Hi, we're adding a radio-controlled motor glider that people fly through a camera in its nose. It's for pilots moving up from ready-made drones. Our biggest customer is a hobby chain that reopens the price every year, so plan for 10,000 a year and a factory cost of about 60 dollars, with camera and electronics but without battery and radio receiver. The chain wants a carton no longer than 500 mm.

One person throws it by hand from a field and lands it on grass, so it has to fly at 8 m/s. It should take 50 km/h with full control and a hard pull-up. Keep the span under 1 m and the take-off mass under 360 g with 135 g of battery and receiver on board. The wings should go on and off without tools, and without anyone having to find and join wires. Nothing may turn in front of the lens. It should steady itself in gusts and know its position.

Pilots use two-cell 7.4 V packs. Some own a 55 g one, others the long-range kind at about 105 g, 68 x 19 x 37.5 mm. It must balance with either, without ballast. The drive may draw up to 90 W. The camera is settled: a unit with its own transmitter, 24 x 15 x 10 mm behind the lens, with an aerial on a stem. It needs at least 7 V, and I want a picture until the pack is empty at 6 V, because a pilot who loses the picture loses the plane.

# The design

**What the two speeds fix**

At 8 m/s and 360 g (3.53 N), with a lift coefficient of 1, the wing needs 2 x 3.53 / (1.225 x 8²) = 0.090 m². I take 877 mm of span and a 161 mm root chord with rounded tips, which gives 0.118 m².

At 50 km/h the air's pressure is 118 Pa. In a hard pull-up each half of 0.055 m² then lifts about 6.6 N, acting 205 mm from the centre. The tail pushes down with 2 N. These loads size the structure.

Mass decides the skin. Formed ABS sheet of 0.5 mm over the wing's 0.24 m² of surface would weigh about 124 g. All the foam of this glider, expanded polypropylene at 40 g/L, weighs 62 g, and it springs back after a knock.

**Keeping the propeller out of the picture and off the grass**

The propeller is 5 x 5 inch, 127 mm across.

| Place | Consequence | Verdict |
|---|---|---|
| Nose | Turns before the lens; with its axis at lens height, 32 mm above the belly, it strikes the grass | Out |
| Behind the pod, between two booms | Booms stand over 64 mm off centre, so on the wing halves, which must come off; two fins | Out |
| On a pylon over one boom | Lowest tip 33 mm above the belly line | Chosen |

The pylon has its price: thrust high above the balance point pushes the nose down. I tilt the axis 15 degrees, so that the thrust line drops about 40 mm over the 155 mm to the balance point. The tips clear the boom by only 5 mm.

As the glider leaves the hand, the propeller follows past the thrower's fingers and can cut them. The flight controller therefore has an accelerometer beside its gyro and keeps the motor stopped until the throw is sensed and the hand is clear. The delay costs some height and has to be tested before the glider is sold.

There is no rudder. Ailerons and 4 degrees of dihedral turn the glider, and the cost aim is better served without a fourth servo and linkage.

**Wings that plug in with their wires**

Two prongs cross the pod and enter both wing roots. The bending moment is 6.6 x 179 = 1,180 N mm at the root, and 1,350 at the centre if the pod takes nothing.

| Prongs | Stress at the root | Bend a side |
|---|---|---|
| Solid 4 mm, glass-filled nylon | 94 MPa | about 12 degrees |
| Carbon tube 4 x 2 | 100 MPa (115 at the centre) | about 0.6 degrees |

Carbon it is. Each wing has a moulded root fitting that leads the load from two carbon strips, 1 x 3 mm, into the prongs. A tongue on each fitting reaches the centre, where one M3 thumb screw holds both. A peg 74 mm behind the prongs sets the incidence. The prongs stand out 22.5 mm and the servo connector's pins 6 mm, so the wing is aligned before the pins meet.

**A tail that fits the carton**

The boom is a 10 x 9 carbon tube. The tail's 2 N, 312 mm behind the socket, gives 620 N mm / 33.8 mm³ = 18 MPa, before the local effect of the pin hole. The boom slides into a nylon socket bedded 50 mm deep in foam. A keyed collar sets the tail upright, and an M14 x 1 ring draws it home by hand. The stabiliser slides into the fin and takes a second thumb screw.

The elevator's rod runs inside the boom, 428 mm from pin to pin. A bare 1.2 mm steel wire would buckle at about 1 N, while the servo can push 0.15 / 0.0105 = 14 N. A 3 x 1.5 carbon tube with a wire glued into each end carries about 23 N.

**Torque at each axis**

For the surfaces, the need is the full 118 Pa on the whole face, more than 20 degrees of throw brings.

| Axis | Needs | Has |
|---|---|---|
| Aileron, each | 0.022 N m | 0.065 at stall, 0.022 continuous |
| Elevator | 0.0064 N m | 0.20 at stall, 0.066 continuous |
| Propeller | 8.6 A x 3.7 mN m/A = 0.032 N m | 0.040 peak at 10.7 A, 0.030 continuous |

Full throttle is therefore for climbs. Nothing limits their length yet: the time the motor stands must be found, and the flight controller must enforce it. The motor's rear bearing takes the 2.5 N of thrust, and a rib in each pylon shell takes the torque.

A hinge web moulded in foam would be thinner than the beads can fill, so the surfaces hang on slotted 0.05 mm PET film.

**Balance, power and picture in the nose bay**

The motor sits far aft, so the battery goes as far forward as the camera allows, with the speed controller beside it in the cooling air. The neutral point is estimated at 79 mm behind the root's leading edge. The balance point comes out at 50 mm with the long-range pack and 72 mm with the light one.

The pack falls to 6 V and the camera needs 7, so a regulator that takes 5 to 16 V feeds it 9 V. Flight controller and radio receiver are taped above and below a tray under the wing. The GPS receiver lies in the hatch above, under 0.5 mm of plastic film.

Motor wires run up inside the pylon. Aileron leads lie in grooves under the wings, and the GPS lead has slack for lifting the hatch.

**Materials and processes at 10,000 a year**

| Pieces | Material | Process and what it asks |
|---|---|---|
| Pod shells, wings, tail, surfaces, hatches | EPP foam | Steam moulded; trailing edges 3 mm thick so that beads fill them |
| Root fittings, joiner, horns, motor mount, tail seat | PA6-GF30 | Injection moulded; stiff, with draft |
| Clevises, keepers, peg, socket, ring, collar, holders, tail spacer, nut plate | PA6 | Injection moulded; tough enough to snap; threads cut afterwards |
| Pylon | ABS | Injection moulded in halves, as it is hollow |
| Hinges, GPS lid | PET, PC film | Die cut |
| Tray | Plywood | Laser cut |
| Pushrod wires | Stainless steel | Cut, bent at the servo ends, threaded at the clevis ends |
| Flight controller | FR4 | Four-layer board |
| Boom, prongs, spars, stiffeners, keel strip, elevator rod's tube | Carbon | Bought sections, cut |

Motor, propeller, servos, speed controller, camera, GPS and connectors are bought.

**Building it and getting back in**

Joiner, tray, pylon, boom socket and elevator servo go into the right pod shell, and the left shell closes over them. Then come the elevator rod, tail, stabiliser and elevator clevis, the wings, the propeller and the nose equipment. Three hatches, each with a tongue in front and magnets behind, reach the battery, the electronics and the elevator servo. Ailerons and elevator share one clevis and one keeper.

**Against the brief**

- Span under 1 m: met, 877 mm.
- Mass under 360 g with 135 g on board: met, 320 g; 290 g with the long-range pack.
- Carton length 500 mm: met with wings, tail and elevator rod packed separately. The longest piece is a wing half with its tongue, 443 mm. The buyer must hook the rod in and snap on its keeper through the belly hatch, then, once the tail is on, screw on its clevis and snap it onto the elevator horn.
- Flying at 8 m/s: 6.6 m/s worked out at 320 g; to be tested.
- 50 km/h with full control and a pull-up: to be tested. Prongs, boom and servos hold by the sums above: carbon tube bears some 500 MPa in bending, and even a sevenfold rise at the boom's pin hole makes only about 130. The root fittings and the foam round the prongs and servos are not worked out, and must be before release.
- Wings without tools or loose wires: met, one thumb screw and self-mating connectors.
- Nothing turning before the lens: met.
- Steadying and position: gyro and GPS are fitted; to be tested.
- Either pack without ballast: to be tested. The light pack leaves only 7 mm ahead of the neutral point, so it will be lively in pitch. The neutral point is an estimate; if flights show too little margin, the stabiliser must grow.
- Drive up to 90 W: met at the limiter's nominal setting. On a freshly charged pack at 8.4 V the motor's 12 A peak would be 101 W, so the speed controller limits the pack's current to 90 / 8.4 = 10.7 A, at the cost of some climb. At 7.4 V that is 79 W. The limiter's own tolerance is not counted; if it can pass 90 W, the setting must come down. Full throttle on a full pack is to be tested.
- Picture down to 6 V: met.
- Grass landings: missed. A bent pylon could use up the 5 mm between blade and boom, and a blade that strikes there can shatter. Before the glider is sold, the pylon must be made taller by at least the bend that landing tests show, which pushes the nose down harder and takes some of the light pack's 7 mm.
- 60 dollars: not costed; this stays open until the parts are priced at 10,000 a year. The missing rudder, shared linkage parts and bought carbon sections serve it.

There is no main switch; pulling the battery connector stops everything. The elevator servo is stronger than its load asks, and a 4.3 g one would save about 4 g at the balance point's rear.

The model does not yet have one change due before sale: its pylon still has the height that leaves 5 mm between blade and boom.

design.py (build123d, millimetres) builds the pieces and their assembly, and ends with product, the parts list, where each made piece names the folder of its shop programs. Its other words: bodies: what moves as one, the first standing still; joins: how the copies of a body hold; joints: a tree, each at 0 in the pose drawn; loops: pins that close a linkage; cables: drawn only; order: each copy with the way it comes from, and how far; show: about six seconds of the product at work; flexes: a piece that bends as the hinge; yearly: how many are made in a year; spec: the ratings, loads, sizes and flows of such a product; turn: leaves its place by turning; drives: what moves each axis; tools: tool points with their payload; balances: it walks, flies, swims or balances. Part 1 of 3:

FILE: design.py
"""FPV pusher glider of moulded EPP. x runs aft from the nose, y to the right wing, z up from the belly."""

import functools
import math
from bisect import bisect
from itertools import accumulate

from build123d import *


SPAN = 877
RIGHT, LEFT = 1, -1
ADD, CUT, KEEP = Mode.ADD, Mode.SUBTRACT, Mode.INTERSECT
ON_BASE = (Align.CENTER, Align.CENTER, Align.MIN)
FAR = 40  # a y that lies outside the pod
GRIP = 0.02  # interference of a plug on its pins
PLAY = 0.1  # a side, where one moulding slides into another
GLUE = 0.05  # a side, in a glued seat
FOAM_DRAFT, DRAFT = 1, 0.6

# Wing. A half is built flat, chord plane on z = 0, and set at the dihedral.
ROOT_Y, ROOT_Z, DIHEDRAL = 26, 62.5, 4
TIP_Y = ROOT_Y + (SPAN / 2 - ROOT_Y) / math.cos(math.radians(DIHEDRAL))
ROOT_LE, ROOT_TE = 122.5, 283.5
WING_PLAN = [  # y, leading edge, trailing edge
    (ROOT_Y - 3, ROOT_LE, ROOT_TE), (55, 122.8, 283.5), (90, 123.7, 283.3), (130, 125.8, 283), (170, 129.2, 282.4), (210, 133.7, 281.6),
    (250, 139.5, 280.3), (290, 147.2, 278.5), (330, 157.8, 276.2), (365, 169.5, 273.6), (392, 180.6, 271), (411, 189.8, 268.4),
    (423, 197.5, 266.2), (431, 205.6, 264.2), (436, 214.5, 262.5), (438.5, 222.5, 261.5), (TIP_Y, 229, 261)]
WING_FOIL = [  # per cent of the chord: station, upper side, lower side
    (1, 1.3, -0.95), (4, 2.65, -1.4), (10, 4.15, -1.5), (20, 5.6, -1.3), (30, 6.15, -1.1), (45, 5.9, -0.6), (60, 4.8, -0.1), (76, 3.1, 0.25), (88, 1.65, 0.25)]
EDGE_T, EDGE_ROUND, TIP_BLUNT = 3, 0.85, 0.9  # the edges of wing and tail are as thick as the beads need to fill them
SPAR_X, SPAR_SWEEP, SPAR_END, SPAR_T, SPAR_H = 166.2, 3, 329, 1, 3
AILERON_X, AILERON_Z, AILERON_Y = 244.5, -0.6, (80, 379)
THROW = 20  # of ailerons and elevator, each way
HINGE_T, HINGE_W, HINGE_SLOT, HINGE_R = 0.05, 10, 3, 1  # the hinges are strips of film, not webs of the foam
HINGE_GAP, HINGE_VEE, SURFACE_GAP = 1.6, 6, 1.5  # the strip's free width, each wall's lean, the slit at a surface's end
AILERON_SLOTS, AILERON_SLOT_PITCH, AILERON_SLOT_L, BRIDGE_L = 5, 25.4, 15, 10
STIFFENER, STIFFENER_L = 1, 100
AILERON_STIFFENERS, AILERON_STIFFENER_Y = (252.5, 259.5), 175.5
HORN_Y, HORN_T, HORN_R, PIN_D = 155, 2.2, 2.5, 1.8
AILERON_HOLES = [(-1, -8.4), (0, -5.6), (1, -2.8)]  # from the hinge, outermost first
AILERON_HORN_L, HORN_EYE = 20, 1.7
LEAD_W, LEAD_TOP, LEAD_R = 1.5, 4.2, 15
LEAD_WAY = [(203, 132.6), (185, 131.6), (180, 57)]  # the servo lead's groove
PEG_X, PEG_T, PEG_Y, PEG_Z = 241, 2, (17, 31, 41), (-0.6, 0.6, 3.4)  # the rear peg sets the incidence

# Wing joiner, root fittings and wing screw
PRONG_X, PRONG_D, PRONG_BORE, PRONG_END, JOINER_Z = (162.6, 171), 4, 2, 48.5, 67.3  # carbon tubes: 100 MPa and 0.6 degrees a side at full lift and 50 km/h
EYE_D, JOINER_W, JOINER_WEB = 6.2, 14, 2  # an eye is a moulding's wall round a prong; the joiner's are open above its web
FITTING_END = 49.5
CLAMP_Y, CLAMP_L, CLAMP_W = (29.2, 45.5), 6.4, 3.2
BLADE_END, BLADE_SUNK = 66, 1  # the fitting holds each spar strip on 220 mm2 of epoxy: 0.6 MPa at full lift and 50 km/h
SCREW_X, TONGUE_W, TONGUE_T, TONGUE_TIP, TONGUE_END = 155.5, 7.2, 1.6, 4.2, 38
TONGUE_Z = {RIGHT: (JOINER_Z - PLAY - TONGUE_T, JOINER_Z - PLAY), LEFT: (JOINER_Z + PLAY, JOINER_Z + PLAY + TONGUE_T)}
TONGUE_SLOT = (TONGUE_W + 4 * PLAY, 2 * TONGUE_T + 6 * PLAY)
BOSS_D, BOSS_Z, NUT_H = 11, (61, 73), 2.4
M3_CLEAR, M3_FLATS = 3.4, 5.5
KNOB_D, KNOB_H, WING_SCREW_L, TAIL_SCREW_L = 8, 6, 14, 12
PITCH, PIN, PIN_OUT = 2.54, 0.64, 6  # 0.1 inch servo connectors
PLUG_T, PLUG_L = 2.6, 14
LINK_X, LINK_W, LINK_PLUG_L, LINK_SOCKET_L = 182, 3 * PITCH + 0.2, 26, 8.5  # the servo's connector mates as the wing goes home
LINK_WALL, LINK_EAR, LINK_FUNNEL = 1, 1.2, 1.6
LINK_LUG = dict(screw=6.1, reach=7.8, y=(1.4, 2.6), height=PLUG_T, pilot=1.1)  # from the plug's middle and from the root face
LINK_WINDOW, LINK_WINDOW_Y = 7.5, 55
LEAD_PLUG, LEAD_PLUG_IN = (4.2, 5, 1.8), 3  # the servo's own plug goes into the connector through the window
HOLDER_T, HOLDER_EYE = 4, 5.8
SLEEVE_W, SLEEVE_H = (size + 2 * GLUE + 2 * LINK_WALL for size in (LINK_W, PLUG_T))

# Servos: case length and width, axis from the near end, ears, heights from the ears' underside, spline, arm
MINI = dict(length=20.4, width=8.5, axis=5, ears=29, ear_t=1.2, down=14.3, up=4.2, boss=7.7, spline_d=3.9, spline=11, arm_t=1.3, holes=(5, 7, 9))
MICRO = dict(length=23, width=12, axis=6, ears=32, ear_t=2, down=16, up=6.5, boss=10.5, spline_d=4.8, spline=13.5, arm_t=1.5, holes=(6.5, 8.5, 10.5, 12.5, 14.5))
ROD_D, ROD_BEND, ROD_HOLE, ROD_LEG = 1.2, 1.2, 1.3, 5.7
ROD_PITCH, ROD_THREAD_L, ROD_ENGAGED = 0.25, 8.5, 5.5  # M1.2: a clevis sets the length by 2 mm each way, and can't turn once it is on its horn
AILERON_SERVO_X, AILERON_ARM = 207.5, MINI["holes"][-1]
AILERON_SERVO_Y = HORN_Y + ROD_BEND + 0.1 - MINI["spline"]
SERVO_RIM, SERVO_RIM_H = 4, 3.2
DRIVER_GROOVE = dict(end=176, width=4, z=(2.2, -1.8))  # leads a screwdriver to the screw of the servo's arm
CLEVIS = dict(fork=13.5, root=2, length=21.5, height=4.4, gap=HORN_T + 4 * PLAY, cheek=1.2, barrel=3.4, tapped=7.5, drilled=8.5, splay=15)
CLEVIS_SNAP = dict(neck=1.2, head=1.9, head_l=0.9, slit=(7, 0.8))  # the pin's head clicks through the far cheek, which is slit from its tip into two springy fingers

# Pod: rows are x, half width, belly, top, widest line, fullness above, fullness below
POD_ROWS = [
    (-3, 13.4, 13.6, 51.2, 37, 5.5, 4), (13, 16.9, 10.2, 54.6, 36, 5.3, 4), (31, 20, 6.8, 57.4, 34.5, 5, 4), (49, 22.4, 4.2, 59.3, 33, 5, 4),
    (70, 24.3, 2, 60.8, 31.5, 5, 4.1), (95, 25.6, 0.6, 61.9, 30, 5.2, 4.2), (120, 26.2, 0, 63, 28.5, 5.6, 4.3), (145, 26.3, 0, 66, 27.5, 6.5, 4.3),
    (170, 26.3, 0.1, 70, 26.5, 7.5, 4.3), (195, 26.2, 0.7, 73, 26, 8, 4.3), (220, 25.7, 2.1, 74, 25.5, 8, 4.3), (245, 23.7, 4.8, 74, 25, 8, 4.2),
    (267, 20.2, 8, 74, 24.5, 8, 3.8), (287, 15.6, 11, 74, 24, 7, 3.1), (308, 8.6, 13.8, 74, 23, 5, 2.3)]
POD_LEAN = 1
NOSE_X, NOSE_Z, NOSE_TILT, NOSE_R = 2.6, 32.5, 8, 2.5
POD_END = 304.5
TRANSOM = [(ROOT_TE, ROOT_Z + 0.4), (288.5, 50), (295, 39.5), (POD_END, 31)]
FLOOR_Z, CEILING_Z, BATTERY_FLOOR = 11, 54, (72, 14.5)  # the floor steps up toward the nose
BAY_PLAN = [(22.5, 13.5), (31, 15.3), (49, 17.8), (67, 19.6), (95, 20.5), (222, 20.5), (245, 18.3), (255, 16.5)]
PLENUM_W, PLENUM_TOP = 13, 46  # lets the camera in and the cooling air round the battery
BULKHEAD_X, BULKHEAD_Z = (101, 124), 33
VENT_W, UPPER_VENT, LOWER_VENT = 9, (40, 44), (18, 25)
SCOOP, SCOOP_Z = [(129, 27), (139.5, 23.4), (139.5, 17.5), (151, 17.5), (151.6, 30), (129, 30)], (30.5, 43.5)
KEEL_X, KEEL_Z, KEEL_W, KEEL_T = (68, 163), 6, 6, 1

# Hatches
HATCH_Z = 39.3
BATTERY_HATCH = [(20.7, 70), (20.7, 46), (30.4, HATCH_Z), (111, HATCH_Z), (121.3, 59), (121.3, 70)]
BATTERY_HATCH_ROOM = dict(x=(19, 95), half=(12, 19), top=(49.6, 55))
BATTERY_TONGUE = dict(x=16.7, half=7.5, z=(49.4, 52.4))
CENTRE_HATCH = [(178.5, 21), (204, 21), (232, 17)]
CENTRE_HATCH_Z, CENTRE_HATCH_R, CENTRE_LEDGE, CENTRE_WELL_END = 62, 4, 3, 219
HATCH_HEEL = 13  # degrees by which a hatch's rear wall leans, so that it swings clear
HATCH_LIP, HATCH_LEAD = 3, 2.4
CENTRE_TONGUE = dict(x=174.5, half=7, z=(CENTRE_HATCH_Z, 66))
LID_L, LID_W, LID_R, LID_T, LID_Z, LID_TILT = 29, 26, 3, 0.5, 71.2, 3.3
LINK_NOTCH = dict(x=191, y=12.5, z=69.8)
BELLY_SEAT = [(175, 25.2, 10.5, 14), (222, 24.2, 10.5, 18), (246, 21.2, 10.8, 28), (266, 16, 11.5, 40)]  # x, then y and z of the seam, and the seat's slope
BELLY_HATCH_X, BELLY_HATCH_Z, BELLY_HATCH_R = (BELLY_SEAT[0][0], BELLY_SEAT[-1][0]), 14, (6, 8)
BELLY_DISH = dict(x=(184, 232), half=13, z=7)
BELLY_TONGUE = dict(x=169, half=10, z=(4, 8))
FINGER_X, FINGER_W, FINGER_Z, FINGER_VENT = (240, 252), 20, 11, 4
MAGNET_D, MAGNET_T = 5, 2  # a tongue holds each hatch in front and a pair of magnets behind
MAGNET_SEATS = dict(battery=(106, HATCH_Z), centre=(224.5, CENTRE_HATCH_Z), belly=(259.5, BELLY_HATCH_Z))

CAMERA_X, CAMERA_SIZE, LENS_D, LENS_X = 10, (10, 24, 15), 8.5, 4.2
AERIAL_X, AERIAL_Z, AERIAL_R, AERIAL_WIRE, AERIAL_STEM, AERIAL_RISE = 18.5, 65.5, 17.5, 0.9, 2, (5, 34)
AERIAL_LOBE, AERIAL_PHASE = 110, 108
CAMERA_GRIP, CAMERA_PLUG, CAMERA_PLUG_Y = 0.4, (5, 2.6, 4.2), -10.2  # the foam holds the camera by squeezing it so much a side
BATTERY_X, BATTERY_Z, BATTERY_SIZE = 23, 11.5, (68, 19, 37.5)  # two 18650 cells on edge, as far forward as they go, balance the glider
PAD_X, PAD_SIZE = 42, (44, 2, 18)
XT30_X, XT30_Y, XT30_SIZE, XT30_PITCH, XT30_NOSE = 108, -11, (8, 10.2, 5.2), 5, 5  # XT30 plug and socket lie on the bulkhead, on free leads
XT30_ROOM = (XT30_SIZE[1] + 1, XT30_SIZE[2] + 0.8)
ESC_X, ESC_WALL, ESC_Z, ESC_SIZE, ESC_TAPE = 62, 18.5, 26, (34, 18, 6.5), (24, 14, 1)  # on the left wall, for the balance and in the cooling air
BOOSTER_X, BOOSTER_WALL, BOOSTER_SIZE = 48, 16.5, (15, 11, 3)
BULLET = dict(d=3, socket=9, pin=2, pin_l=6, sleeve=6, pitch=5)  # 2 mm bullet connectors
TRAY_X, TRAY_Z, TRAY_SIZE, TAB_L, TAB_OUT, TAB_PITCH = 192, 28, (42, 40.6, 2), 8, 2.7, 24
TRAY_R, TRAY_WINDOW, TRAY_WINDOW_AT = 3, (13, 6), (9, 13.5)
BOARD_SIZE, BOARD_R, BOARD_TAPE = (36, 28, 1), 2, (20, 18, 3)  # the tape holds the headers' tails clear of the tray
BOARD_Z = TRAY_Z + TRAY_SIZE[2] + BOARD_TAPE[2]
HEADER_X, HEADER_HOLE, HEADER_TAIL = 11, 1, 3  # from the board's middle
HEADERS = dict(left=(-10, 3), esc=(-6, 3), receiver=(-2, 3), gps=(2, 4), elevator=(6, 3), right=(10, 3))  # y, pins
RECEIVER_X, RECEIVER_SIZE, MODULE_TAPE = 190, (18, 12, 3.5), (14, 10, 1)
GPS_X, GPS_Z, GPS_SIZE, GPS_SLOT = TRAY_X + HEADER_X, 65, (18, 18, 5.5), (12, 4.5)  # the slot passes the lead's plug

# Pylon and drive. s runs aft along the motor's axis from the nacelle's mouth.
MOUTH, THRUST_TILT = (311.3, 0, 90.7), 15
NACELLE = [(11, 0), (11.6, -9), (11, -18), (8.8, -26), (5.2, -32), (0, -35)]  # radius, s
NACELLE_ROOM = [(9, -12.5), (8.7, -19), (7, -25.5), (4, -30.5), (0, -33)]
MOUNT_R, MOUNT_S, MOUNT_T, MOUNT_WALL = 9.6, (-12.5, -3), 1.6, 1.3
MOUNT_SCREW_S, MOUNT_SCREW_R, MOUNT_SCREW_HOLE = -8.5, 10.4, (1.9, 3.6)  # a pan head in a counterbore
MOUNT_KEY = dict(width=1.4, length=4.5, r=8.3)  # a rib in each shell takes the motor's torque
STRUT_FOOT, STRUT_FOOT_W = ((258.5, 60), (291.5, 34.5)), 9.5
STRUT_HEAD, STRUT_HEAD_W = ((282.5, 79.8), (315.5, 85.5)), 5.5
PYLON_WALL, FOOT_W = 1.2, 10
FOOT = [(263.3, 66.1), (263.3, 64.4), (284, 61.5), (283.6, 63.4)]
PHASE_DUCT = [(250, 40), (285, 40), (264, 56.5), (250, 53)]
OUTLET_Z, OUTLET_D = 73, 4
PYLON_PINS, PYLON_PIN_D, PYLON_PIN_L, PYLON_BOSS = [(278, 68), (291, 52), (293.5, 93)], 1.5, 2, 3.4
NACELLE_MID = [(10, -12.5), (9.8, -19), (7.9, -25.7), (4.6, -31.2), (0, -34)]  # where a boss ends in the wall
MOTOR = dict(d=18, base=17, base_t=2.5, height=16, stator=14, stack=6, teeth=9, tube=6, shaft=2, stud=5, stud_l=15, seat=9, circle=12)  # four M2 on a 12 mm circle
PROP_D, PROP_PITCH, PROP_HUB, PROP_PHASE = 127, 127, (11, 7.5), 45
BLADE = [(4, 7, 2.6), (9, 8.5, 2), (16, 12, 1.7), (25, 14, 1.4), (36, 13, 1.2), (48, 10.3, 1), (57, 7.3, 0.8), (62, 4.8, 0.7), (PROP_D / 2 - 0.1, 2.6, 0.6)]  # radius, chord, thickness
BLADE_STEEPEST, BLADE_HAND = 42, -1
PHASE_D, POWER_D, SIGNAL_D = 1.4, 2, 0.9

# Boom
BOOM_Z, BOOM_D, BOOM_BORE, BOOM_X = 23, 10, 9, (255, 600)
BOOM_NOTCH, BOOM_PIN = (8, 3), (1.5, 4)  # a notch for the fin's key and a hole for the collar's pin, in line
SOCKET_X, SOCKET_D, SOCKET_FLANGE, SOCKET_WALL = (BOOM_X[0], 312.6), 12.6, 16.4, 1.3
SOCKET_ANCHOR_X, SOCKET_FIN = 268, (11, 35)  # a flange and two fins bed it in both shells: 0.1 MPa at the tail's full download
SOCKET_BORE, SOCKET_CORE = BOOM_D + PLAY, 9.2  # drilled after moulding
RING_THREAD, RING_PITCH = 14, 1  # cut after moulding
RING_D, RING_X, RING_LIP, RING_RIBS, RING_TAPPED = 17.6, (306.3, 317), 1.4, 12, 7.6
THREAD_X = (307.4, SOCKET_X[1])
COLLAR_D, KEY_W, KEY_L, KEY_POINT = 12.5, 2.4, 6.6, (2, 0.8)  # the ring can't reach its thread until the key is in its slot
BOOM_PIN_X = 1.2  # behind the socket's face
COLLAR_L = RING_X[1] - RING_LIP - SOCKET_X[1]
ELEVATOR_SERVO_X, ELEVATOR_ARM = 226, MICRO["holes"][2]
TUBE_X, TUBE_D, TUBE_BORE, TUBE_GLUED = (241, 622), 3, 1.5, 15  # the elevator's rod is a carbon tube with a wire in each end; it buckles at 23 N, the servo stalls at 14
ELEVATOR_SERVO_Z = BOOM_Z + ROD_BEND + 0.1 + MICRO["arm_t"] + MICRO["spline"]
SERVO_BLOCK = dict(x=212, y=3, z=33.5)
KEEPER = dict(clip=(6, 11), width=3.6, plate=(4.6, 6.4), jaw=0.9, reach=3.2, back=1.2, lip=1.6, throat=0.6, slit=1.1)
KEEPER_SWING = 25  # degrees

# Tail
FIN_PLAN = [  # z, leading edge, trailing edge, thickness
    (27, 527.7, 651.5, 12), (48, 537.3, 657, 9.4), (68, 546.6, 662.4, 6.6), (86, 555.2, 667.3, 5.1), (101, 563, 671.2, 4.2), (114, 571.6, 674.4, 3.7),
    (125, 581.2, 676.5, 3.4), (133, 590.2, 677.3, 3.3), (139, 599, 677.2, 3.2), (143, 608, 676.2, 3.2), (145.7, 617.5, 674.7, 3.1), (147.3, 629, 672.8, 3.1)]
TAIL_FOIL = [(1, 25), (4, 42), (10, 69), (20, 91), (35, 100), (55, 91), (72, 66), (87, 33)]  # per cent of the chord, of the thickness
FAIRING = [(512, 7.8), (524, 8.4), (548, 8.6), (590, 8.6), (638, 8.3)]  # x, radius; its nose leaves a full wall round the boom
FAIRING_END = [(620, 10), (636, 28.5)]
SADDLE_ROWS = [(570, 4, 24, 28, 26, 3, 3), (579, 6.6, 24, 35.5, 28, 3.5, 3), (590, 7.4, 24, 42.5, 30, 4, 3), (604, 7.5, 24, 45.4, 31, 5, 3), (620, 7.3, 24, 46.2, 31, 5, 3), (637, 6.6, 24, 46.2, 31, 5, 3)]
FIN_HEEL, ROD_EXIT_D = (659, 49), 8
GLUE_PORT_X, GLUE_PORT_D = 554, 2
STAB_Z, STAB_T = 38.7, 6.4
STAB_PLAN = [  # y, leading edge, trailing edge, thickness
    (0, 590.8, 681.7, 5), (25, 591.8, 681.3, 5), (50, 595.3, 680, 4.9), (74, 601.2, 677.8, 4.9), (94, 608.4, 674.9, 4.8), (110, 616.6, 671.2, 4.5),
    (122, 624.7, 667.6, 4.1), (130, 631.8, 664.6, 3.7), (133.5, 636.8, 663, 3.4), (135, 642, 662.3, 3.1)]
STAB_PAD_X, STAB_PAD_W = (597, 648), 15
STAB_SPAR_X, STAB_SPAR_L, STAB_SPAR_H = 639.5, 200, 2
ELEVATOR_X, ELEVATOR_Z, ELEVATOR_L, ELEVATOR_SLOTS, ELEVATOR_GAP = 656, -1.8, 200, 7, 2.2
ELEVATOR_STIFFENERS = (663.5, 670.5)
ELEVATOR_HOLES = [(-2, BOOM_Z - STAB_Z - ELEVATOR_Z), (-1, -9.5), (0, -5.5)]
ELEVATOR_HORN_L = 18
TAIL_SCREW_X = 643
SEAT_X, SEAT_W, SEAT_T = 622, 14, 2
SPACER_X, SPACER_W = (STAB_SPAR_X + SPAR_T / 2 + GLUE, TAIL_SCREW_X + 3), 6  # the tail screw clamps through this, not through foam
NUT_PLATE_X, NUT_PLATE_W, NUT_PLATE_T, NUT_BLOCK, INSERT_D = 630, 12, 1.2, (9, 14, 4.4), 4  # takes an M3 insert
STAB_UNDER, STAB_OVER = STAB_Z - STAB_T / 2, STAB_Z + STAB_T / 2

MOTOR_PLANE = Plane(origin=MOUTH, x_dir=(0, 1, 0), z_dir=(math.cos(math.radians(THRUST_TILT)), 0, math.sin(math.radians(THRUST_TILT))))


def wing_place(side):
    return Pos(0, side * ROOT_Y, ROOT_Z) * Rot(side * DIHEDRAL, 0, 0) * Pos(0, -side * ROOT_Y, 0)


def about(middle, size):
    return middle - size / 2, middle + size / 2


def widened(span, by):
    return span[0] - by / 2, span[1] + by / 2


# Features


def block(x, y, z, mode=ADD):
    """A box between two x, two y and two z."""
    spans = [sorted(s) for s in (x, y, z)]
    with Locations(tuple(s[0] for s in spans)):
        return Box(*(s[1] - s[0] for s in spans), align=(Align.MIN,) * 3, mode=mode)


def rod(start, end, d, mode=ADD):
    run = Vector(end) - Vector(start)
    with Locations(Plane(origin=start, z_dir=run)):
        return Cylinder(d / 2, run.length, align=ON_BASE, mode=mode)


def outline(points, radius=0):
    """A face on z = 0 through points; radius rounds all corners, or each by its own."""
    face = Face(Wire.make_polygon(points))
    for point, r in zip(points, radius if isinstance(radius, tuple) else [radius] * len(points)):
        if r:
            face = face.fillet_2d(r, [face.vertices().sort_by_distance(point)[0]])
    return face if face.normal_at().Z > 0 else -face


def side_prism(points, y, radius=0, draft=0, mode=ADD):
    """A side view (x, z) drawn from y[0] to y[1], narrowing by the draft."""
    plane = Plane(origin=(0, y[0], 0), x_dir=(1, 0, 0), z_dir=(0, 1, 0))
    return extrude(plane * outline([(x, -z) for x, z in points], radius), y[1] - y[0], taper=draft, mode=mode)


def plan_prism(points, z, radius=0, draft=0, mode=ADD):
    """A plan view (x, y) drawn from z[0] to z[1], narrowing by the draft."""
    face = Pos(0, 0, z[0]) * outline(points, radius)
    return extrude(face if z[1] > z[0] else -face, abs(z[1] - z[0]), taper=draft, mode=mode)


def eyes(y, d, web, z=JOINER_Z):
    """A round along y about each prong, and the web between them."""
    for x in PRONG_X:
        rod((x, y[0], z), (x, y[1], z), d)
    block(PRONG_X, y, about(z, web))


def joiner_cradle(y, clear=0):
    eyes(y, EYE_D + 2 * clear, JOINER_WEB)
    block(widened(PRONG_X, EYE_D + 1), y, (JOINER_Z + JOINER_WEB / 2 + clear, JOINER_Z + EYE_D), CUT)


def corners(a, b):
    return [(a[0], b[0]), (a[1], b[0]), (a[1], b[1]), (a[0], b[1])]


def both_sides(half):
    return half + [(x, -y) for x, y in reversed(half)]


def only(part):
    """The one solid that a builder holds."""
    (solid,) = part.solids()
    return solid


def hull_section(x, half, low, high, mid, above, below, lean):
    """A rounded-off rectangle across x, widest at mid, whose sides lean in from there."""
    edges, steps = [], 16
    for height, power in ((high - mid, above), (low - mid, below)):
        inset = math.tan(math.radians(lean)) * abs(height)
        turns = [k * math.pi / 400 for k in range(401)]
        rise = [abs(math.sin(t)) ** (2 / power) if 0 < k < 400 else 0 for k, t in enumerate(turns)]
        fine = [Vector(x, (half - inset * r) * math.copysign(abs(math.cos(t)) ** (2 / power), math.cos(t)), mid + height * r) for t, r in zip(turns, rise)]
        run = [0, *accumulate((b - a).length for a, b in zip(fine, fine[1:]))]
        spots = [(bisect(run, s := run[-1] * k / steps) - 1, s) for k in range(1, steps)]
        points = [fine[0], *(fine[i] + (fine[i + 1] - fine[i]) * ((s - run[i]) / (run[i + 1] - run[i])) for i, s in spots), fine[-1]]
        ways = [Vector(0, -inset, way * height).normalized() * (run[-1] / steps) for way in (1, -1)]
        edges.append(Edge.make_spline(points, ways, parameters=list(range(steps + 1)), scale=False))
    return Wire(edges)


def foil_section(upper, lower, place):
    """An aerofoil through (x, height) points that run from behind its nose to its trailing edge, which is rounded; lower begins at the nose."""
    tail, r = upper[-1]
    profile = [(tail - EDGE_ROUND * r, r), *upper[-2::-1], *lower[:-1], (tail - EDGE_ROUND * r, -r)]
    stations = [math.sqrt(max(x - lower[0][0], 0) / (profile[0][0] - lower[0][0])) for x, _ in profile]
    knots = [1 - s if k < len(upper) else 1 + s for k, s in enumerate(stations)]
    points = [place(*p) for p in profile]
    edge = Edge.make_bezier(points[-1], *(place(tail + EDGE_ROUND * r / 3, h) for h in (-0.8 * r, 0.8 * r)), points[0])
    return Wire([Edge.make_spline(points, parameters=knots), edge])


def wing_section(y, nose, tail):
    chord = tail - nose
    rows = [*WING_FOIL, (100, 0, 0)]
    blunt = TIP_BLUNT * (1 - chord / (ROOT_TE - ROOT_LE))
    extra = [EDGE_T / 2 * f / 100 + blunt * min(1, math.sqrt(f / 4)) * (1 - f / 100) for f, _, _ in rows]
    upper = [(nose + chord * f / 100, chord * up / 100 + more) for (f, up, _), more in zip(rows, extra)]
    lower = [(nose + chord * f / 100, chord * down / 100 - more) for (f, _, down), more in zip(rows, extra)]
    return foil_section(upper, [(nose, 0), *lower], lambda x, h: Vector(x, y, h))


def tail_section(nose, tail, thickness, place):
    """A symmetrical section with a round nose."""
    r = EDGE_T / 2
    upper = [(nose + r - r * math.cos(a), r * math.sin(a)) for a in map(math.radians, (40, 78))]
    upper += [(nose + r + (tail - nose - r) * f / 100, r + (thickness / 2 - r) * t / 100) for f, t in [*TAIL_FOIL[1:], (100, 0)]]
    return foil_section(upper, [(nose, 0), *((x, -h) for x, h in upper)], place)


def skin_heights(skin, x, y):
    """Where a skin's underside and top lie over a point of the plan."""
    heights = [p.Z for p, _ in skin.faces().sort_by(SortBy.AREA)[-1].find_intersection_points(Axis((x, y, 0), (0, 0, 1)))]
    return min(heights), max(heights)


# Skins


@functools.cache
def wing_skin():
    return Solid.make_loft([wing_section(*row) for row in WING_PLAN])


@functools.cache
def centre_skin():
    """The stretch of wing that belongs to the pod."""
    return Pos(0, 0, ROOT_Z) * Solid.extrude(Face(wing_section(-ROOT_Y, ROOT_LE, ROOT_TE)), (0, 2 * ROOT_Y, 0))


@functools.cache
def pod_loft():
    return Solid.make_loft([hull_section(*row, POD_LEAN) for row in POD_ROWS])


@functools.cache
def pod_skin():
    with BuildPart() as pod:
        add(pod_loft())
        nose = Plane(origin=(NOSE_X, 0, NOSE_Z), z_dir=(math.cos(math.radians(NOSE_TILT)), 0, math.sin(math.radians(NOSE_TILT))))
        split(bisect_by=nose)
        fillet(pod.faces().filter_by(GeomType.PLANE).sort_by(Axis.X)[0].edges(), NOSE_R)
        deck = [(ROOT_LE + 3, 90), (ROOT_LE + 3, TRANSOM[0][1])]
        side_prism([*deck, *TRANSOM, (POD_END, 0), (320, 0), (320, 90)], (-FAR, FAR), radius=(0, 0, 0, 30, 30, 0, 0, 0, 0), mode=CUT)
        add(centre_skin())
    return only(pod)


@functools.cache
def stab_skin():
    rows = [(-y, *rest) for y, *rest in STAB_PLAN[:0:-1]] + STAB_PLAN
    return Solid.make_loft([tail_section(*rest, lambda x, h, y=y: Vector(x, y, h)) for y, *rest in rows])


@functools.cache
def fin_skin():
    with BuildPart() as fin:
        with BuildSketch(Plane.XY.offset(BOOM_Z)):
            with BuildLine():
                Spline(*FAIRING)
                Polyline(FAIRING[-1], (FAIRING[-1][0], 0), (FAIRING[0][0], 0), FAIRING[0])
            make_face()
        revolve(axis=Axis((0, 0, BOOM_Z), (1, 0, 0)))
        add(Solid.make_loft([tail_section(*rest, lambda x, h, z=z: Vector(x, h, z)) for z, *rest in FIN_PLAN]))
        add(Solid.make_loft([hull_section(*row, POD_LEAN) for row in SADDLE_ROWS]))
    return only(fin)


def strut_section(ends, half, inset=0):
    """A section of the pylon's strut between its leading and its trailing edge."""
    front, rear = (Vector(x, 0, z) for x, z in ends)
    along, length = (rear - front).normalized(), (rear - front).length
    plane = Plane(origin=front, x_dir=Vector(0, 1, 0).cross(along), z_dir=along)
    return plane * hull_section(0, half - inset, inset, length - inset, 0.45 * length, 5, 3.2, 3)


@functools.cache
def strut_skin(inset=0):
    return Solid.make_loft([strut_section(STRUT_FOOT, STRUT_FOOT_W, inset), strut_section(STRUT_HEAD, STRUT_HEAD_W, inset)])


@functools.cache
def egg(profile):
    """A body of revolution about the motor's axis, flat at its rear end."""
    with BuildPart() as body:
        with BuildSketch(Plane.YZ):
            with BuildLine():
                Spline(*profile, tangents=((0.06 if profile[0][1] == 0 else -0.03, -1), (-1, -0.12)))
                Polyline(profile[-1], (0, profile[0][1]), profile[0])
            make_face()
        revolve(axis=Axis.Z)
    return MOTOR_PLANE * only(body)


# Pod


def servo_pocket(servo, clear=GLUE):
    """The room that a servo's case and ears take, in the servo's own frame, as (x, z) spans."""
    middle = servo["axis"] - servo["length"] / 2
    return [(about(middle, servo["length"] + 2 * clear), (-servo["down"] - clear, servo["up"] + clear)), (about(middle, servo["ears"] + 2 * clear), (-clear, servo["ear_t"] + clear))]


def hatch_heel(x, outer, inner):
    """Leans a hatch's rear wall forward from its outer edge to its inner one."""
    lean = abs(inner - outer) * math.tan(math.radians(HATCH_HEEL))
    side_prism([(x, outer), (x - lean, inner), (x + 5, inner), (x + 5, outer)], (-FAR, FAR), mode=CUT)


@functools.cache
def belly_hatch_room():
    """The belly hatch sits in a vee that centres it."""
    sections = []
    for x, y, z, slope in BELLY_SEAT:
        rise = math.tan(math.radians(slope))
        half = [(y + 4, -10), (y + 4, z - 4 * rise), (y - (BELLY_HATCH_Z - z) / rise, BELLY_HATCH_Z)]
        sections.append(Wire.make_polygon([(x, u, v) for u, v in half + [(-u, v) for u, v in half[::-1]]]))
    with BuildPart() as room:
        add(Solid.make_loft(sections))
        radii = (BELLY_HATCH_R[0], 0, 0, BELLY_HATCH_R[1])
        plan_prism(both_sides([(x, y + 0.8) for x, y, _, _ in BELLY_SEAT]), (-20, 20), radii + radii[::-1], mode=KEEP)
        hatch_heel(BELLY_HATCH_X[1], POD_ROWS[-3][2] - 0.5, BELLY_HATCH_Z + 1)
    return only(room)


@functools.cache
def centre_hatch_room():
    rear = CENTRE_HATCH[-1][0]
    with BuildPart() as room:
        plan_prism(both_sides(CENTRE_HATCH), (CENTRE_HATCH_Z, 80), CENTRE_HATCH_R)
        hatch_heel(rear, skin_heights(centre_skin(), rear, 0)[1] + 0.5, CENTRE_HATCH_Z - 1)
    return only(room)


@functools.cache
def pod_rooms(side):
    """All that a pod shell leaves free from its seam outward, drawn on the right."""
    def inward(y):
        return -1, y

    bay_x = BAY_PLAN[0][0], BAY_PLAN[-1][0]
    with BuildPart() as rooms:
        # equipment bay
        step = [(bay_x[0], BATTERY_FLOOR[1]), BATTERY_FLOOR, (BATTERY_FLOOR[0] + 10, FLOOR_Z)]
        profile = [*step, (BELLY_HATCH_X[0], FLOOR_Z), (BELLY_HATCH_X[0], -8), (bay_x[1], -8), (bay_x[1], CEILING_Z), (BULKHEAD_X[1], CEILING_Z),
                   (BULKHEAD_X[1], BULKHEAD_Z), (BULKHEAD_X[0], BULKHEAD_Z), (BULKHEAD_X[0], 48), (bay_x[0], 48)]
        side_prism(profile, inward(FAR), radius=(3, 0, 0, 0, 0, 0, 3, 3, 3, 2, 0, 0))
        plan_prism([(bay_x[0], -1), *BAY_PLAN, (bay_x[1], -1)], (-10, 70), mode=KEEP)
        if side == RIGHT:  # elevator servo's block, pocket and lead way
            block((SERVO_BLOCK["x"], bay_x[1] + 1), (SERVO_BLOCK["y"], FAR), (SERVO_BLOCK["z"], CEILING_Z + 1), CUT)
            for x, z in servo_pocket(MICRO):
                block([ELEVATOR_SERVO_X - v for v in x], inward(ELEVATOR_ARM + MICRO["width"] / 2), [ELEVATOR_SERVO_Z - v for v in z])
            block((SERVO_BLOCK["x"] - 1, ELEVATOR_SERVO_X), inward(ELEVATOR_ARM + 3), (CEILING_Z - 6, CEILING_Z + 1))
        # battery's trough, the seats of its pad, the speed controller and the booster, and the window of the XT30's lead
        r = BATTERY_SIZE[1] / 2 + PLAY
        rod((bay_x[0], 0, BATTERY_Z + r), (BATTERY_X + BATTERY_SIZE[0], 0, BATTERY_Z + r), 2 * r)
        if side == RIGHT:
            block(widened((PAD_X, PAD_X + PAD_SIZE[0]), 4), (BATTERY_SIZE[1] / 2 + PAD_SIZE[1], FAR), (BATTERY_Z + r - 1, HATCH_Z), CUT)
        else:
            block(widened((ESC_X, ESC_X + ESC_SIZE[0]), 2), (ESC_WALL, FAR), about(ESC_Z, ESC_SIZE[1]), CUT)
            block(about(BOOSTER_X, BOOSTER_SIZE[0]), (BOOSTER_WALL, FAR), about(ESC_Z, BOOSTER_SIZE[1]), CUT)
            block((XT30_X, BULKHEAD_X[1] + 1), inward(XT30_ROOM[0] / 2 - XT30_Y), (HATCH_Z, HATCH_Z + XT30_ROOM[1]))
        # nose: camera pocket, lens hole, air ducts, aerial slot
        block((CAMERA_X, CAMERA_X + CAMERA_SIZE[0]), inward(CAMERA_SIZE[1] / 2 - CAMERA_GRIP), about(NOSE_Z, CAMERA_SIZE[2]))
        block((CAMERA_X + CAMERA_SIZE[0], bay_x[0] + 2), inward(PLENUM_W), (LOWER_VENT[0], PLENUM_TOP))
        rod((-5, 0, NOSE_Z), (CAMERA_X + 1, 0, NOSE_Z), LENS_D + 2 * PLAY)
        for z, radii in ((UPPER_VENT, (0.8, 0.8, 1.8, 1.8)), (LOWER_VENT, (1.2, 1.2, 4, 4))):
            extrude(Plane.YZ.offset(-5) * outline(corners((-VENT_W, VENT_W), z), radii), bay_x[0] + 7)
        block((CAMERA_X, bay_x[0] + 2), inward(VENT_W), (LOWER_VENT[0] + 2, UPPER_VENT[1] - 2))
        block((AERIAL_X - AERIAL_STEM, bay_x[0]), inward(AERIAL_STEM * 0.75), (UPPER_VENT[1] - 1, 70))
        # hatch openings, with the pockets of their tongues and magnets
        side_prism(BATTERY_HATCH, inward(FAR))
        block((BATTERY_TONGUE["x"] - 0.5, bay_x[0] + 1), inward(BATTERY_TONGUE["half"] + PLAY), (UPPER_VENT[1] - 1, BATTERY_TONGUE["z"][1]))
        add(belly_hatch_room())
        block((BELLY_TONGUE["x"] - 0.5, BELLY_HATCH_X[0] + 1), inward(BELLY_TONGUE["half"] + PLAY), (BELLY_TONGUE["z"][0], FLOOR_Z + 1))
        add(centre_hatch_room())
        well = CENTRE_HATCH[0][1] - CENTRE_LEDGE
        plan_prism(both_sides([(CENTRE_TONGUE["x"] + 2, well), (CENTRE_HATCH[1][0], well), (CENTRE_WELL_END, well - 2.5)]), (CEILING_Z - 1, CENTRE_HATCH_Z), 2)
        block((CENTRE_TONGUE["x"] - 0.5, CENTRE_HATCH[0][0] + 1), inward(CENTRE_TONGUE["half"] + PLAY), (CEILING_Z - 1, CENTRE_TONGUE["z"][1]))
        for name, (x, z) in MAGNET_SEATS.items():
            rod((x, 0, z), (x, 0, z + (MAGNET_T if name == "belly" else -MAGNET_T)), MAGNET_D + 2 * GLUE)
        # wing joiner, its prongs, the tongues and the screw
        joiner_cradle(inward(JOINER_W / 2 + GLUE), GLUE)
        add(prong_bores(inward(FAR), GLUE))
        block((SCREW_X - TONGUE_SLOT[0] / 2, PRONG_X[0]), inward(FAR), widened(TONGUE_Z[side], 4 * PLAY))
        rod((SCREW_X, 0, CEILING_Z - 1), (SCREW_X, 0, JOINER_Z), M3_CLEAR)
        rod((SCREW_X, 0, BOSS_Z[0]), (SCREW_X, 0, 80), BOSS_D + 2 * GLUE)
        # tray tabs and keel strip
        for x in about(TRAY_X, TAB_PITCH):
            block(about(x, TAB_L + 2 * GLUE), inward(TRAY_SIZE[1] / 2 + TAB_OUT + GLUE), (TRAY_Z, TRAY_Z + TRAY_SIZE[2]))
        block(KEEL_X, inward(KEEL_W / 2 + GLUE), (KEEL_Z, KEEL_Z + KEEL_T))
        # pylon's seat and the motor wires' duct
        add(strut_skin())
        side_prism([(FOOT[0][0], 70), *FOOT[1:3], (FOOT[2][0] + 3, FOOT[2][1]), (FOOT[2][0] + 3, 70)], inward(FOOT_W))
        side_prism(PHASE_DUCT, inward(FOOT_W / 2))
        # boom socket's seat
        rod((SOCKET_X[0] - 1, 0, BOOM_Z), (POD_END + 1, 0, BOOM_Z), SOCKET_D + 2 * GLUE)
        rod((SOCKET_ANCHOR_X, 0, BOOM_Z), (SOCKET_ANCHOR_X + SOCKET_WALL, 0, BOOM_Z), SOCKET_FLANGE + 2 * GLUE)
        block((SOCKET_X[0] - 1, SOCKET_X[0] + SOCKET_FIN[1] + GLUE), inward(SOCKET_FIN[0] + GLUE), about(BOOM_Z, SOCKET_WALL + 2 * GLUE))
    return rooms.part


def air_scoop():
    return Solid.extrude(Pos(0, 0, SCOOP_Z[0]) * outline(SCOOP), (0, 0, SCOOP_Z[1] - SCOOP_Z[0]))


def peg_hole():
    """Takes the wing's rear peg."""
    return Solid.make_box(PEG_T + 2 * PLAY, FAR - PEG_Y[0], PEG_Z[2] - PEG_Z[1] + 2 * PLAY, Plane((PEG_X - PEG_T / 2 - PLAY, PEG_Y[0] - 0.5, ROOT_Z + PEG_Z[1] - PLAY)))


@functools.cache
def holder_pocket():
    """Takes the socket holder from outside."""
    with BuildPart() as pocket:
        eyes((ROOT_Y - HOLDER_T, FAR), HOLDER_EYE + 2 * GLUE, JOINER_WEB + 2 * GLUE)
        block((PRONG_X[1], LINK_X), (ROOT_Y - HOLDER_T, FAR), about(JOINER_Z, JOINER_WEB + 2 * GLUE))
        block(about(LINK_X, SLEEVE_W + 2 * GLUE), (ROOT_Y - LINK_SOCKET_L - 1, FAR), about(JOINER_Z, SLEEVE_H + 2 * GLUE))
    return only(pocket)


def handed(shape, side):
    return shape if side == RIGHT else shape.mirror(Plane.XZ)


@functools.cache
def make_pod_shell(side):
    with BuildPart() as shell:
        add(pod_skin())
        block((-10, 320), (0, FAR), (-10, 90), KEEP)
        add(pod_rooms(side), mode=CUT)
        add([air_scoop(), peg_hole(), holder_pocket()], mode=CUT)
    return handed(only(shell), side)


def magnet_pocket(name):
    x, z = MAGNET_SEATS[name]
    rod((x, 0, z), (x, 0, z + (-MAGNET_T if name == "belly" else MAGNET_T)), MAGNET_D + 2 * GLUE, CUT)


def tongue(size, root):
    """A hatch's front tongue, with a lead-in."""
    low, high = size["z"]
    side_prism(corners((size["x"], root), (low, high)), (-size["half"], size["half"]), radius=(1.2, 0, 0, 1.2))


@functools.cache
def battery_hatch_room():
    room = BATTERY_HATCH_ROOM
    ends = [Plane.YZ.offset(x) * outline([(-half - 1, 30), (half + 1, 30), (half, top), (-half, top)], (0, 0, 4, 4)) for x, half, top in zip(room["x"], room["half"], room["top"])]
    return Solid.make_loft([end.outer_wire() for end in ends])


def make_battery_hatch():
    with BuildPart() as hatch:
        add(pod_skin())
        side_prism(BATTERY_HATCH, (-FAR, FAR), mode=KEEP)
        half = BAY_PLAN[4][1] - 2 * PLAY
        front, rear, low = BATTERY_HATCH_ROOM["x"][1] + 0.5, BULKHEAD_X[0] - 2 * PLAY, HATCH_Z - HATCH_LIP
        plan_prism(corners((front, rear), (-half, half)), (HATCH_Z, low), 1, draft=8)  # locates it between the walls
        side_prism([(rear + 1, low + HATCH_LEAD + 0.5), (rear - HATCH_LEAD - 1, low - 1.5), (rear + 1, low - 1.5)], (-FAR, FAR), mode=CUT)  # leads it past the bulkhead
        block((front - 2, BULKHEAD_X[1]), about(XT30_Y, XT30_ROOM[0]), (low - 1, HATCH_Z + XT30_ROOM[1]), CUT)  # roofs the XT30
        add(battery_hatch_room(), mode=CUT)
        tongue(BATTERY_TONGUE, BATTERY_HATCH[0][0] + 1)
        block((0, BATTERY_HATCH[0][0]), about(0, AERIAL_STEM * 1.5), widened(BATTERY_TONGUE["z"], 1), CUT)  # passes the aerial
        magnet_pocket("battery")
    return only(hatch)


LID_PLACE = Pos(GPS_X, 0, LID_Z) * Rot(0, LID_TILT, 0)


def make_centre_hatch():
    with BuildPart() as hatch:
        add(pod_skin())
        add(centre_hatch_room(), mode=KEEP)
        tongue(CENTRE_TONGUE, CENTRE_HATCH[0][0] + 1)
        with BuildSketch(Plane(LID_PLACE)):
            RectangleRounded(LID_L + 2 * PLAY, LID_W + 2 * PLAY, LID_R)
        extrude(amount=3, mode=CUT)
        plan_prism(corners(about(GPS_X, GPS_SIZE[0] + 4 * PLAY), about(0, GPS_SIZE[1] + 4 * PLAY)), (GPS_Z, 80), 0.8, draft=-FOAM_DRAFT, mode=CUT)
        plan_prism(corners(about(GPS_X, GPS_SLOT[0]), about(HEADERS["gps"][0], GPS_SLOT[1])), (CENTRE_HATCH_Z - 1, GPS_Z), 1, mode=CUT)
        for side in (RIGHT, LEFT):  # room for the wing sockets and their leads
            block((CENTRE_TONGUE["x"], LINK_NOTCH["x"]), (side * LINK_NOTCH["y"], side * FAR), (50, LINK_NOTCH["z"]), CUT)
        magnet_pocket("centre")
    return only(hatch)


def make_gps_lid():
    with BuildPart() as lid:
        with BuildSketch():
            RectangleRounded(LID_L, LID_W, LID_R)
        extrude(amount=LID_T)
    return lid.part


def make_belly_hatch():
    with BuildPart() as hatch:
        add(pod_skin())
        add(belly_hatch_room(), mode=KEEP)
        tongue(BELLY_TONGUE, BELLY_HATCH_X[0] + 1)
        plan_prism(corners(BELLY_DISH["x"], about(0, 2 * BELLY_DISH["half"])), (BELLY_DISH["z"], 20), 4, draft=-8, mode=CUT)
        plan_prism(corners(FINGER_X, about(0, FINGER_W)), (FINGER_Z, -2), 3, draft=-2, mode=CUT)  # finger grip
        plan_prism(corners((FINGER_X[0] + 1, FINGER_X[0] + 1 + FINGER_VENT), about(0, FINGER_W - 4)), (FINGER_Z, 20), 1.5, mode=CUT)  # cooling air leaves here
        magnet_pocket("belly")
    return only(hatch)

def make_tray():
    with BuildPart() as tray:
        with BuildSketch():
            RectangleRounded(*TRAY_SIZE[:2], TRAY_R)
            with GridLocations(TAB_PITCH, 0, 2, 1):
                Rectangle(TAB_L, TRAY_SIZE[1] + 2 * TAB_OUT)
            with GridLocations(2 * TRAY_WINDOW_AT[0], 2 * TRAY_WINDOW_AT[1], 2, 2):
                SlotOverall(*TRAY_WINDOW, mode=CUT)
        extrude(amount=TRAY_SIZE[2])
    return tray.part


# Wing joint


def make_prong():
    with BuildPart() as prong:
        rod((0, -PRONG_END, 0), (0, PRONG_END, 0), PRONG_D)
        chamfer(prong.edges().filter_by(GeomType.CIRCLE), 0.5)
        rod((0, -PRONG_END, 0), (0, PRONG_END, 0), PRONG_BORE, CUT)
    return prong.part


def make_wing_joiner():
    """The crossbar of the H: a cradle for the prongs, and a boss in whose slot the wing screw pins both tongues."""
    with BuildPart() as joiner:
        joiner_cradle(about(0, JOINER_W))
        low, high = (BOSS_D / 2 - abs(z - JOINER_Z) * math.tan(math.radians(DRAFT)) for z in BOSS_Z)
        with BuildSketch(Plane.XZ):
            with Locations((SCREW_X, 0)):
                Polygon((0, BOSS_Z[0]), (low, BOSS_Z[0]), (BOSS_D / 2, JOINER_Z), (high, BOSS_Z[1] - 0.4), (high - 0.4, BOSS_Z[1]), (0, BOSS_Z[1]), align=None)
        revolve(axis=Axis((SCREW_X, 0, 0), (0, 0, 1)))
        add(joiner_cores(), mode=CUT)
        with BuildSketch(Plane.XY.offset(BOSS_Z[0])):
            with Locations((SCREW_X, 0)):
                RegularPolygon(M3_FLATS / 2 + GLUE, 6, major_radius=False)  # ISO 4032 M3
        extrude(amount=NUT_H, mode=CUT)
        rod((SCREW_X, 0, BOSS_Z[0]), (SCREW_X, 0, BOSS_Z[1]), M3_CLEAR, CUT)
    return only(joiner)


def prong_bores(y, clear, z=JOINER_Z):
    return [Solid.make_cylinder(PRONG_D / 2 + clear, y[1] - y[0], Plane(origin=(x, y[0], z), z_dir=(0, 1, 0))) for x in PRONG_X]


def joiner_cores():
    """The tongues' slot and the prongs' bores, right through."""
    width, height = TONGUE_SLOT
    return [Solid.make_box(width, 2 * FAR, height, Plane((SCREW_X - width / 2, -FAR, JOINER_Z - height / 2))), *prong_bores((-FAR, FAR), GLUE)]


def make_socket_holder():
    """Sits on both prongs, so that the socket meets the wing's plug. Its face is y = 0, the prongs lie on z = 0."""
    with BuildPart() as holder:
        eyes((-HOLDER_T, 0), HOLDER_EYE, JOINER_WEB, 0)
        block((PRONG_X[1], LINK_X), (-HOLDER_T, 0), about(0, JOINER_WEB))
        block(about(LINK_X, SLEEVE_W), (-LINK_SOCKET_L, 0), about(0, SLEEVE_H))
        add(prong_bores((-HOLDER_T, 0), GLUE, 0), mode=CUT)
        block(about(LINK_X, LINK_W + 2 * GLUE), (-LINK_SOCKET_L, 0), about(0, PLUG_T + 2 * GLUE), CUT)
        block(about(LINK_X, SLEEVE_W + 2 * GLUE), (-LINK_EAR, 0), about(0, PLUG_T + 2 * GLUE), CUT)  # the socket's ears stop here
    return only(holder)


def spar_plane(side=RIGHT):
    """x runs out along the spar, y up."""
    out = Vector(math.sin(math.radians(SPAR_SWEEP)), side * math.cos(math.radians(SPAR_SWEEP)), 0)
    return Plane(origin=(SPAR_X, side * ROOT_Y, 0), x_dir=out, z_dir=out.cross(Vector(0, 0, 1)))


@functools.cache
def spar_face(upper, depth=(0, SPAR_H)):
    """The side of a spar strip, which follows the skin at these depths under it."""
    length = (SPAR_END - ROOT_Y) / math.cos(math.radians(SPAR_SWEEP))
    stations = [-2, length / 2, length]
    spots = [spar_plane().from_local_coords((u, 0, 0)) for u in stations]
    skin = [skin_heights(wing_skin(), p.X, p.Y)[upper] for p in spots]
    a, b = ([Vector(u, z + (-d if upper else d)) for u, z in zip(stations, skin)] for d in depth)
    sides = [Edge.make_three_point_arc(*points) if upper else Edge.make_line(points[0], points[2]) for points in (a, b[::-1])]
    face = Face(Wire([sides[0], Edge.make_line(a[2], b[2]), sides[1], Edge.make_line(b[0], a[0])]))
    return face if face.normal_at().Z > 0 else -face


def make_wing_spar(upper):
    with BuildPart() as spar:
        extrude(spar_face(upper), SPAR_T / 2, both=True)
        block((-5, 1), (-20, 20), (-2, 2), CUT)  # ends short of the root face
    return spar.part


@functools.cache
def spar_slots():
    width = SPAR_T + 2 * GLUE
    return [spar_plane().offset(-width / 2) * Solid.extrude(spar_face(upper, (-3, SPAR_H)), (0, 0, width)) for upper in (True, False)]


def spar_blade(clear=0):
    """The rib of a root fitting that holds both spar strips: sunk in the foam, but for two pads that reach from skin to skin."""
    def edge(y, upper, depth):
        at = spar_plane().from_local_coords((y - ROOT_Y, 0, 0))
        return y - ROOT_Y, skin_heights(wing_skin(), at.X, at.Y)[upper] + (-depth if upper else depth)

    sunk, flush = BLADE_SUNK - clear, -40 * clear
    inner, outer = (about(y, CLAMP_L + 20 * clear) for y in CLAMP_Y)
    steps = [(inner[0] - 1, flush), (inner[1], flush), (inner[1], sunk), (outer[0], sunk), (outer[0], flush), (outer[1], flush), (outer[1], sunk), (BLADE_END + 1, sunk)]
    face = outline([edge(y, False, depth) for y, depth in steps] + [edge(y, True, depth) for y, depth in steps[::-1]])
    return spar_plane().offset(-CLAMP_W / 2 - clear) * Solid.extrude(face, (0, 0, CLAMP_W + 2 * clear))


@functools.cache
def fitting_cores():
    """What a root fitting leaves free along y: the prongs' sockets with their lead-in, the plug's sleeve, and the recess and pilot hole of its screw."""
    screw = LINK_X - LINK_LUG["screw"]
    with BuildPart() as cores:
        block((PRONG_X[0] - PRONG_D / 2 - 0.5, LINK_X + SLEEVE_W / 2), (-FAR, ROOT_Y), about(JOINER_Z, EYE_D))
        add(prong_bores((ROOT_Y, FITTING_END), GLUE))
        for x in PRONG_X:
            add(Solid.make_cone(PRONG_D / 2 + 0.45, PRONG_D / 2, 0.45, Plane(origin=(x, ROOT_Y, JOINER_Z), z_dir=(0, 1, 0))))
        block(about(LINK_X, LINK_W + 2 * GLUE), (ROOT_Y, ROOT_Y + LINK_SOCKET_L), about(JOINER_Z, PLUG_T + 2 * GLUE))
        block((LINK_X - LINK_LUG["reach"] - GLUE, LINK_X - LINK_W / 2), (ROOT_Y, ROOT_Y + LINK_LUG["y"][1]), about(JOINER_Z, EYE_D))
        rod((screw, ROOT_Y, JOINER_Z), (screw, ROOT_Y + LINK_SOCKET_L - 1.5, JOINER_Z), LINK_LUG["pilot"])
    return only(cores)


def make_root_fitting(side):
    """Leads the spars' load into the prongs, and holds the servo's plug; its tongue reaches to the wing screw."""
    with BuildPart() as fitting:
        add(wing_place(RIGHT) * spar_blade())
        block((100, 300), (ROOT_Y, BLADE_END), (40, 90), KEEP)
        eyes((ROOT_Y, FITTING_END), EYE_D, PRONG_D)
        block((PRONG_X[1], LINK_X + SLEEVE_W / 2), (ROOT_Y, ROOT_Y + LINK_SOCKET_L), about(JOINER_Z, SLEEVE_H))
        for slot in spar_slots():
            add(wing_place(RIGHT) * slot, mode=CUT)
        front, rear = about(SCREW_X, TONGUE_W)
        plan = [(front, -TONGUE_TIP), (rear, -TONGUE_TIP), (rear, ROOT_Y), (PRONG_X[0], ROOT_Y), (PRONG_X[0], TONGUE_END), (front, TONGUE_END)]
        plan_prism(plan, TONGUE_Z[side], (3, 3, 0, 0, 0, 2))
        for z, way in zip(TONGUE_Z[side], (1, -1)):  # lead-in, so that one tongue rides over the other
            wedge = [(-TONGUE_TIP - 1, z + 0.8 * way), (-TONGUE_TIP + 2, z - 0.4 * way), (-TONGUE_TIP - 1, z - 0.4 * way)]
            extrude(Plane.YZ.offset(SCREW_X) * outline(wedge), TONGUE_W, both=True, mode=CUT)
        rod((SCREW_X, 0, BOSS_Z[0]), (SCREW_X, 0, BOSS_Z[1]), M3_CLEAR, CUT)
        add(fitting_cores(), mode=CUT)
    return handed(only(fitting), side)


def make_root_peg():
    """Lies in the y-z plane with its shoulder on y = 0."""
    tip, heel, tail = (y - ROOT_Y for y in PEG_Y)
    under, low, high = PEG_Z
    with BuildPart() as peg:
        points = [(tip, low + 0.6), (tip + 1.5, low), (0, low), (0, under), (heel, under + 0.3), (heel, low + 0.8), (tail, low + 0.8), (tail, high), (tip + 1.5, high), (tip, high - 0.6)]
        extrude(Plane.YZ * outline(points), PEG_T / 2, both=True)
    return peg.part


# Wing, stabiliser and their control surfaces


def hinge_rebate(x, z, y):
    """The flat under a hinge line on which its strip is glued."""
    block(about(x, HINGE_W + 2 * PLAY), y, (-10, z + HINGE_T / 2), CUT)


def behind_hinge(x, z, y, gap, mode):
    """All behind one wall of the vee over a hinge: the front wall if gap is negative."""
    flare = math.copysign(15 * math.tan(math.radians(HINGE_VEE)), gap)
    side_prism([(x + gap / 2, z - 5), (x + gap / 2, z), (x + gap / 2 + flare, z + 15), (x + 60, z + 15), (x + 60, z - 5)], y, mode=mode)


AILERON_HINGE_L, ELEVATOR_HINGE_L = AILERON_Y[1] - AILERON_Y[0] - SURFACE_GAP, ELEVATOR_L - SURFACE_GAP
AILERON_HINGE_SLOTS = [((AILERON_HINGE_L - AILERON_SLOT_L) / 2 - BRIDGE_L - k * AILERON_SLOT_PITCH, AILERON_SLOT_L) for k in range(AILERON_SLOTS)]
ELEVATOR_SLOT_PITCH = (ELEVATOR_HINGE_L - BRIDGE_L) / ELEVATOR_SLOTS
ELEVATOR_HINGE_SLOTS = [((k - (ELEVATOR_SLOTS - 1) / 2) * ELEVATOR_SLOT_PITCH, ELEVATOR_SLOT_PITCH - BRIDGE_L) for k in range(ELEVATOR_SLOTS)]


def make_hinge(length, slots):
    """A strip along y; slots lists the middle and the length of each."""
    with BuildPart() as hinge:
        with BuildSketch():
            RectangleRounded(HINGE_W, length, HINGE_R)
            for middle, slot in slots:
                with Locations((0, middle)):
                    RectangleRounded(HINGE_SLOT, slot, HINGE_R, mode=CUT)
        extrude(amount=HINGE_T)
    return hinge.part


def stiffener_place(skin, x, y, side=RIGHT):
    """A strip along y that lies flush with the skin's top."""
    inner, outer = (skin_heights(skin, x, end)[1] for end in about(y, STIFFENER_L))
    return Pos(x, side * y, (inner + outer - STIFFENER) / 2) * Rot(side * math.degrees(math.atan2(outer - inner, STIFFENER_L)), 0, 0)


def stiffener_groove(place):
    with Locations(place):
        block(about(0, STIFFENER + 2 * GLUE), about(0, STIFFENER_L + 2 * GLUE), (-STIFFENER / 2, 4), CUT)


def horn_tab(stiffeners):
    return stiffeners[0] - HORN_EYE, stiffeners[1] + HORN_EYE


@functools.cache
def root_pockets(side):
    """The wing's root face and the pockets of its fittings, which run straight along y."""
    with BuildPart() as pockets:
        block((100, 300), (10, ROOT_Y), (40, 90))
        eyes((20, FITTING_END), EYE_D + 2 * GLUE, EYE_D - PLAY)
        block((SCREW_X - TONGUE_W / 2 - GLUE, PRONG_X[0]), (20, TONGUE_END), widened(TONGUE_Z[side], 2 * GLUE))
        block((PRONG_X[1], LINK_X + SLEEVE_W / 2 + GLUE), (20, ROOT_Y + LINK_SOCKET_L), about(JOINER_Z, SLEEVE_H + 2 * GLUE))
        block(about(LINK_X, LINK_W + 4 * PLAY), (20, LINK_WINDOW_Y), about(JOINER_Z, PLUG_T + 4 * PLAY))
        block(about(PEG_X, PEG_T + 2 * GLUE), (20, PEG_Y[1]), (ROOT_Z - 5, ROOT_Z + PEG_Z[2]))
        block(about(PEG_X, PEG_T + 2 * GLUE), (20, PEG_Y[2]), (ROOT_Z + PEG_Z[1] + 0.8, ROOT_Z + PEG_Z[2]))
    return wing_place(RIGHT).inverse() * only(pockets)


def aileron_servo_bay():
    """The plan of the servo's case, its ears and its arm's well."""
    case, ears = ([[AILERON_SERVO_X - v for v in x[::-1]], [AILERON_SERVO_Y + v for v in z]] for x, z in servo_pocket(MINI))
    return case, ears, (about(AILERON_SERVO_X + 1, MINI["width"] + 5), (AILERON_SERVO_Y + 3, HORN_Y + 4))


@functools.cache
def wing_underside_rooms():
    """The servo's bay, its lead's groove, the screwdriver's groove, and the window that reaches the lead's plug."""
    with BuildPart() as rooms:
        for x, y in aileron_servo_bay():
            block(x, y, (-6, MINI["width"] / 2))
        with BuildSketch(Plane.XY.offset(-6)):
            with BuildLine():
                FilletPolyline(*LEAD_WAY, radius=LEAD_R)
                offset(amount=LEAD_W / 2)
            make_face()
        extrude(amount=6 + LEAD_TOP, dir=(0, 0, 1))
        block(about(LINK_X, LINK_WINDOW), about(LINK_WINDOW_Y, LINK_WINDOW), (-6, LEAD_TOP))
        half, (deep, shallow) = DRIVER_GROOVE["width"] / 2, DRIVER_GROOVE["z"]
        ends = [Plane.XZ.offset(-y) * outline(corners(about(AILERON_SERVO_X, 2 * half), (-6, z)), (0, 0, half - PLAY, half - PLAY)) for y, z in ((HORN_Y, deep), (DRIVER_GROOVE["end"], shallow))]
        add(Solid.make_loft([end.outer_wire() for end in ends]))
    return [only(rooms), spar_slots()[1]]
